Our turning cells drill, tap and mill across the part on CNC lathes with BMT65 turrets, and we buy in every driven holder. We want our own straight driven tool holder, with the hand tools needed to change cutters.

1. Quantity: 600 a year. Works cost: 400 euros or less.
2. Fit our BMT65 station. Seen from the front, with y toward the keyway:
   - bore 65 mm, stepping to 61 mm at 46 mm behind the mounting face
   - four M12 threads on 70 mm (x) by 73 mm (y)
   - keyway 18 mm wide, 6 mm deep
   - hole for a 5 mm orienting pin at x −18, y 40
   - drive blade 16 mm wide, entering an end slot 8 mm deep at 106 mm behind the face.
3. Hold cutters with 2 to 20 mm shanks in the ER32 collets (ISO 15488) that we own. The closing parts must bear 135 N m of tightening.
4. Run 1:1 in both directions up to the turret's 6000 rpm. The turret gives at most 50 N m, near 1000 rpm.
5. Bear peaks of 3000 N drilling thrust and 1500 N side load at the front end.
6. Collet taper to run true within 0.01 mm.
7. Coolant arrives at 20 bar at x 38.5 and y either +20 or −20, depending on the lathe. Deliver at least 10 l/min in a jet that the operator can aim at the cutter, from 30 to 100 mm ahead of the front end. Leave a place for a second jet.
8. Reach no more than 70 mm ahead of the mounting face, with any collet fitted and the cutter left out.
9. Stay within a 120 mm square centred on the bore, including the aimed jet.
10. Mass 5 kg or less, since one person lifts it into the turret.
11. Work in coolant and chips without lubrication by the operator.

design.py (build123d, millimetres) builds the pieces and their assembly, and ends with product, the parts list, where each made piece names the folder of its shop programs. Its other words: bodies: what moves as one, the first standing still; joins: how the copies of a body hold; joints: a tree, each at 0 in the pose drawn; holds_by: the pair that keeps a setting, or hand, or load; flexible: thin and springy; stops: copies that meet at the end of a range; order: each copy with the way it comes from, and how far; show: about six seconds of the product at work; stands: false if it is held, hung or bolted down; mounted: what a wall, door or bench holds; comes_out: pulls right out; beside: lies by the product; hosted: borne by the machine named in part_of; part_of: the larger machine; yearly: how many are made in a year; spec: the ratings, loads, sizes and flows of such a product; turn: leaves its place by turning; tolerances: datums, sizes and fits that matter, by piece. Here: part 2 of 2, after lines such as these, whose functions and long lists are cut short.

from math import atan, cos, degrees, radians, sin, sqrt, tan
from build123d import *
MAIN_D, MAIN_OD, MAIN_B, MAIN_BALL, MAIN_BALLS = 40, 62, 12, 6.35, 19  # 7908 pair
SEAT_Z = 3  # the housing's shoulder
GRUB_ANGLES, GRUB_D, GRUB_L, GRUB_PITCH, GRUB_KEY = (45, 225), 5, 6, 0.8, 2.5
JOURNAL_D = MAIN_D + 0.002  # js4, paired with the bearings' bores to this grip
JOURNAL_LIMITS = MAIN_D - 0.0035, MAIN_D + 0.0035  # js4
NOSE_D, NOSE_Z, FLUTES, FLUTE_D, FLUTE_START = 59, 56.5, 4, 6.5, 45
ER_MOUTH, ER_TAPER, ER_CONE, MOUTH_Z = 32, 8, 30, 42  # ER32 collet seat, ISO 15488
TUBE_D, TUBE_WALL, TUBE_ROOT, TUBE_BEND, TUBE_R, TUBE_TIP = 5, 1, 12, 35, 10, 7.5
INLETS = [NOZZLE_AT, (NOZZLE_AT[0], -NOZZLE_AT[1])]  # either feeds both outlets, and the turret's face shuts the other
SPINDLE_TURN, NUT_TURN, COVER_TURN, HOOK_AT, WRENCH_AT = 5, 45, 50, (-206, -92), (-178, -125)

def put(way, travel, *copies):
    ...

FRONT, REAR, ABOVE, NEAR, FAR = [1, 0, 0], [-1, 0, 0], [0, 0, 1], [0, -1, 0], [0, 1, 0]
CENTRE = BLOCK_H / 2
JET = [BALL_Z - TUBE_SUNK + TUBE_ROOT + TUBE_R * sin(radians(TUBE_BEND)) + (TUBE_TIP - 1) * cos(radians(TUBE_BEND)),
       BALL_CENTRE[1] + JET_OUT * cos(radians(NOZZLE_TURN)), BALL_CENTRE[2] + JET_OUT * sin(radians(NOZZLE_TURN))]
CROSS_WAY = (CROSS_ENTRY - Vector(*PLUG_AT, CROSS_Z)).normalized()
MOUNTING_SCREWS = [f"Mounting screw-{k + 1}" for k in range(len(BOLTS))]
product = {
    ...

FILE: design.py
    "order": [  # cover, nuts, plug and screws are screwed in along their straight ways
        {"put": ["Housing-1"]},
        put([0, CROSS_WAY.X, CROSS_WAY.Y], 15, "Passage plug-1"),  # with thread sealant
        put(FRONT, 110, "Tail bearing ring-1", "Tail bearing needles-1"),
        put(FRONT, 90, "Retaining ring-1"),
        {"group": "cover", "steps": [{"put": ["Front cover-1"]}, put(FRONT, 15, "Front seal-1"), put(REAR, 10, "Cover O-ring-1")]},  # grease between the lips
        {"group": "cartridge", "steps": [
            {"put": ["Spindle-1"]},
            put(REAR, 160, "Slinger-1"),
            put(REAR, 160, "@cover"),
            put(REAR, 145, "Main bearing outer ring-1", "Main bearing inner ring-1"),
            put(REAR, 130, "Inner spacer-1", "Outer spacer-1"),
            put(REAR, 130, "Main bearing outer ring-2", "Main bearing inner ring-2"),
            put(REAR, 120, "Lock nut-1"),
            *[put([0, cos(radians(a + SPINDLE_TURN)), sin(radians(a + SPINDLE_TURN))], 20, f"Set screw-{k + 1}", f"Set screw tip-{k + 1}")
              for k, a in enumerate(GRUB_ANGLES)],
        ]},
        put(FRONT, 155, "@cartridge"),
        put(FAR, 20, "Keeper screw-1", "Keeper tip-1"),
        put(REAR, 50, "Rear seal-1"),
        put(REAR, 65, "Shank O-ring-1"),
        put(REAR, 20, "Dowel pin-1", "Inlet O-ring-1", "Inlet O-ring-2"),
        put(ABOVE, 15, "Locating key-1"),
        put(ABOVE, 20, "Key screw-1"),  # this and the lock nut's set screws go in with thread locker
        {"group": "jet", "steps": [{"put": ["Nozzle ball-1"]}, put(FRONT, 15, "Coolant tube-1")]},
        put(FRONT, 35, "Ball O-ring-1", "Plug O-ring-1"),
        put(FRONT, 35, "@jet"),
        put(FRONT, 35, "Nozzle screw-1", "Outlet plug-1"),
        put(NEAR, 10, "Rating plate-1"),
        put(NEAR, 10, "Plate rivet-1", "Plate rivet-2"),
        {"group": "collet nut", "steps": [{"put": ["Sliding ring-1"]}, put(FRONT, 10, "Snap ring-1"), put(FRONT, 15, "Collet nut-1")]},
        put(FRONT, 25, "@collet nut"),
        put(FRONT, 75, *MOUNTING_SCREWS),
        {"group": "hook", "steps": [{"put": ["Hook wrench-1"]}, put(FRONT, 150, "Wrench grip-1")]},  # moulded in place
        put(ABOVE, 20, "@hook"),
        put(ABOVE, 20, "Nut wrench-1"),
    ],
    "show": [
        {"move": {"clamp": 720}, "seconds": 1},
        {"move": {"clamp": 0}, "seconds": 1},
        {"move": {"aim.turn": 40}, "seconds": 0.5},
        {"move": {"aim.turn": 0}, "seconds": 0.5},
        {"move": {"spin": 1440}, "seconds": 3, "steady": True},
    ],
    "stands": False,
    "mounted": MOUNTING_SCREWS,  # the turret also holds the housing, by its shank, rear face and key
    "beside": ["Hook wrench-1", "Wrench grip-1", "Nut wrench-1"],
    "tolerances": {"Spindle": {"features": [
        {"at": [JOURNAL_D / 2, 0, SEAT_Z + MAIN_B], "size": [round(d - JOURNAL_D, 4) for d in JOURNAL_LIMITS]}]}},
    "spec": {
        "mates": [["Spindle-1", "ER32 chuck", [MOUTH_Z, 0, CENTRE], FRONT], ["Housing-1", "BMT65 holder"]],
        # peak loads, met at low speed; the nut's torque is the most that nut and wrenches must bear
        "loads": [{"joint": "spin", "newton_metres": 50}, {"joint": "clamp", "newton_metres": 135},
                  {"on": "Spindle-1", "newtons": 3000, "way": REAR, "at": [MOUTH_Z, 0, CENTRE]},
                  {"on": "Spindle-1", "newtons": 1500, "way": NEAR, "at": [NOSE_Z, 0, CENTRE]}],
        "flows": [{"of": "coolant", "bar": 20, "in": [2, x, CENTRE + y], "out": JET, "bore": TUBE_D - 2 * TUBE_WALL} for x, y in INLETS],
        "grams": 4720,
    },
}
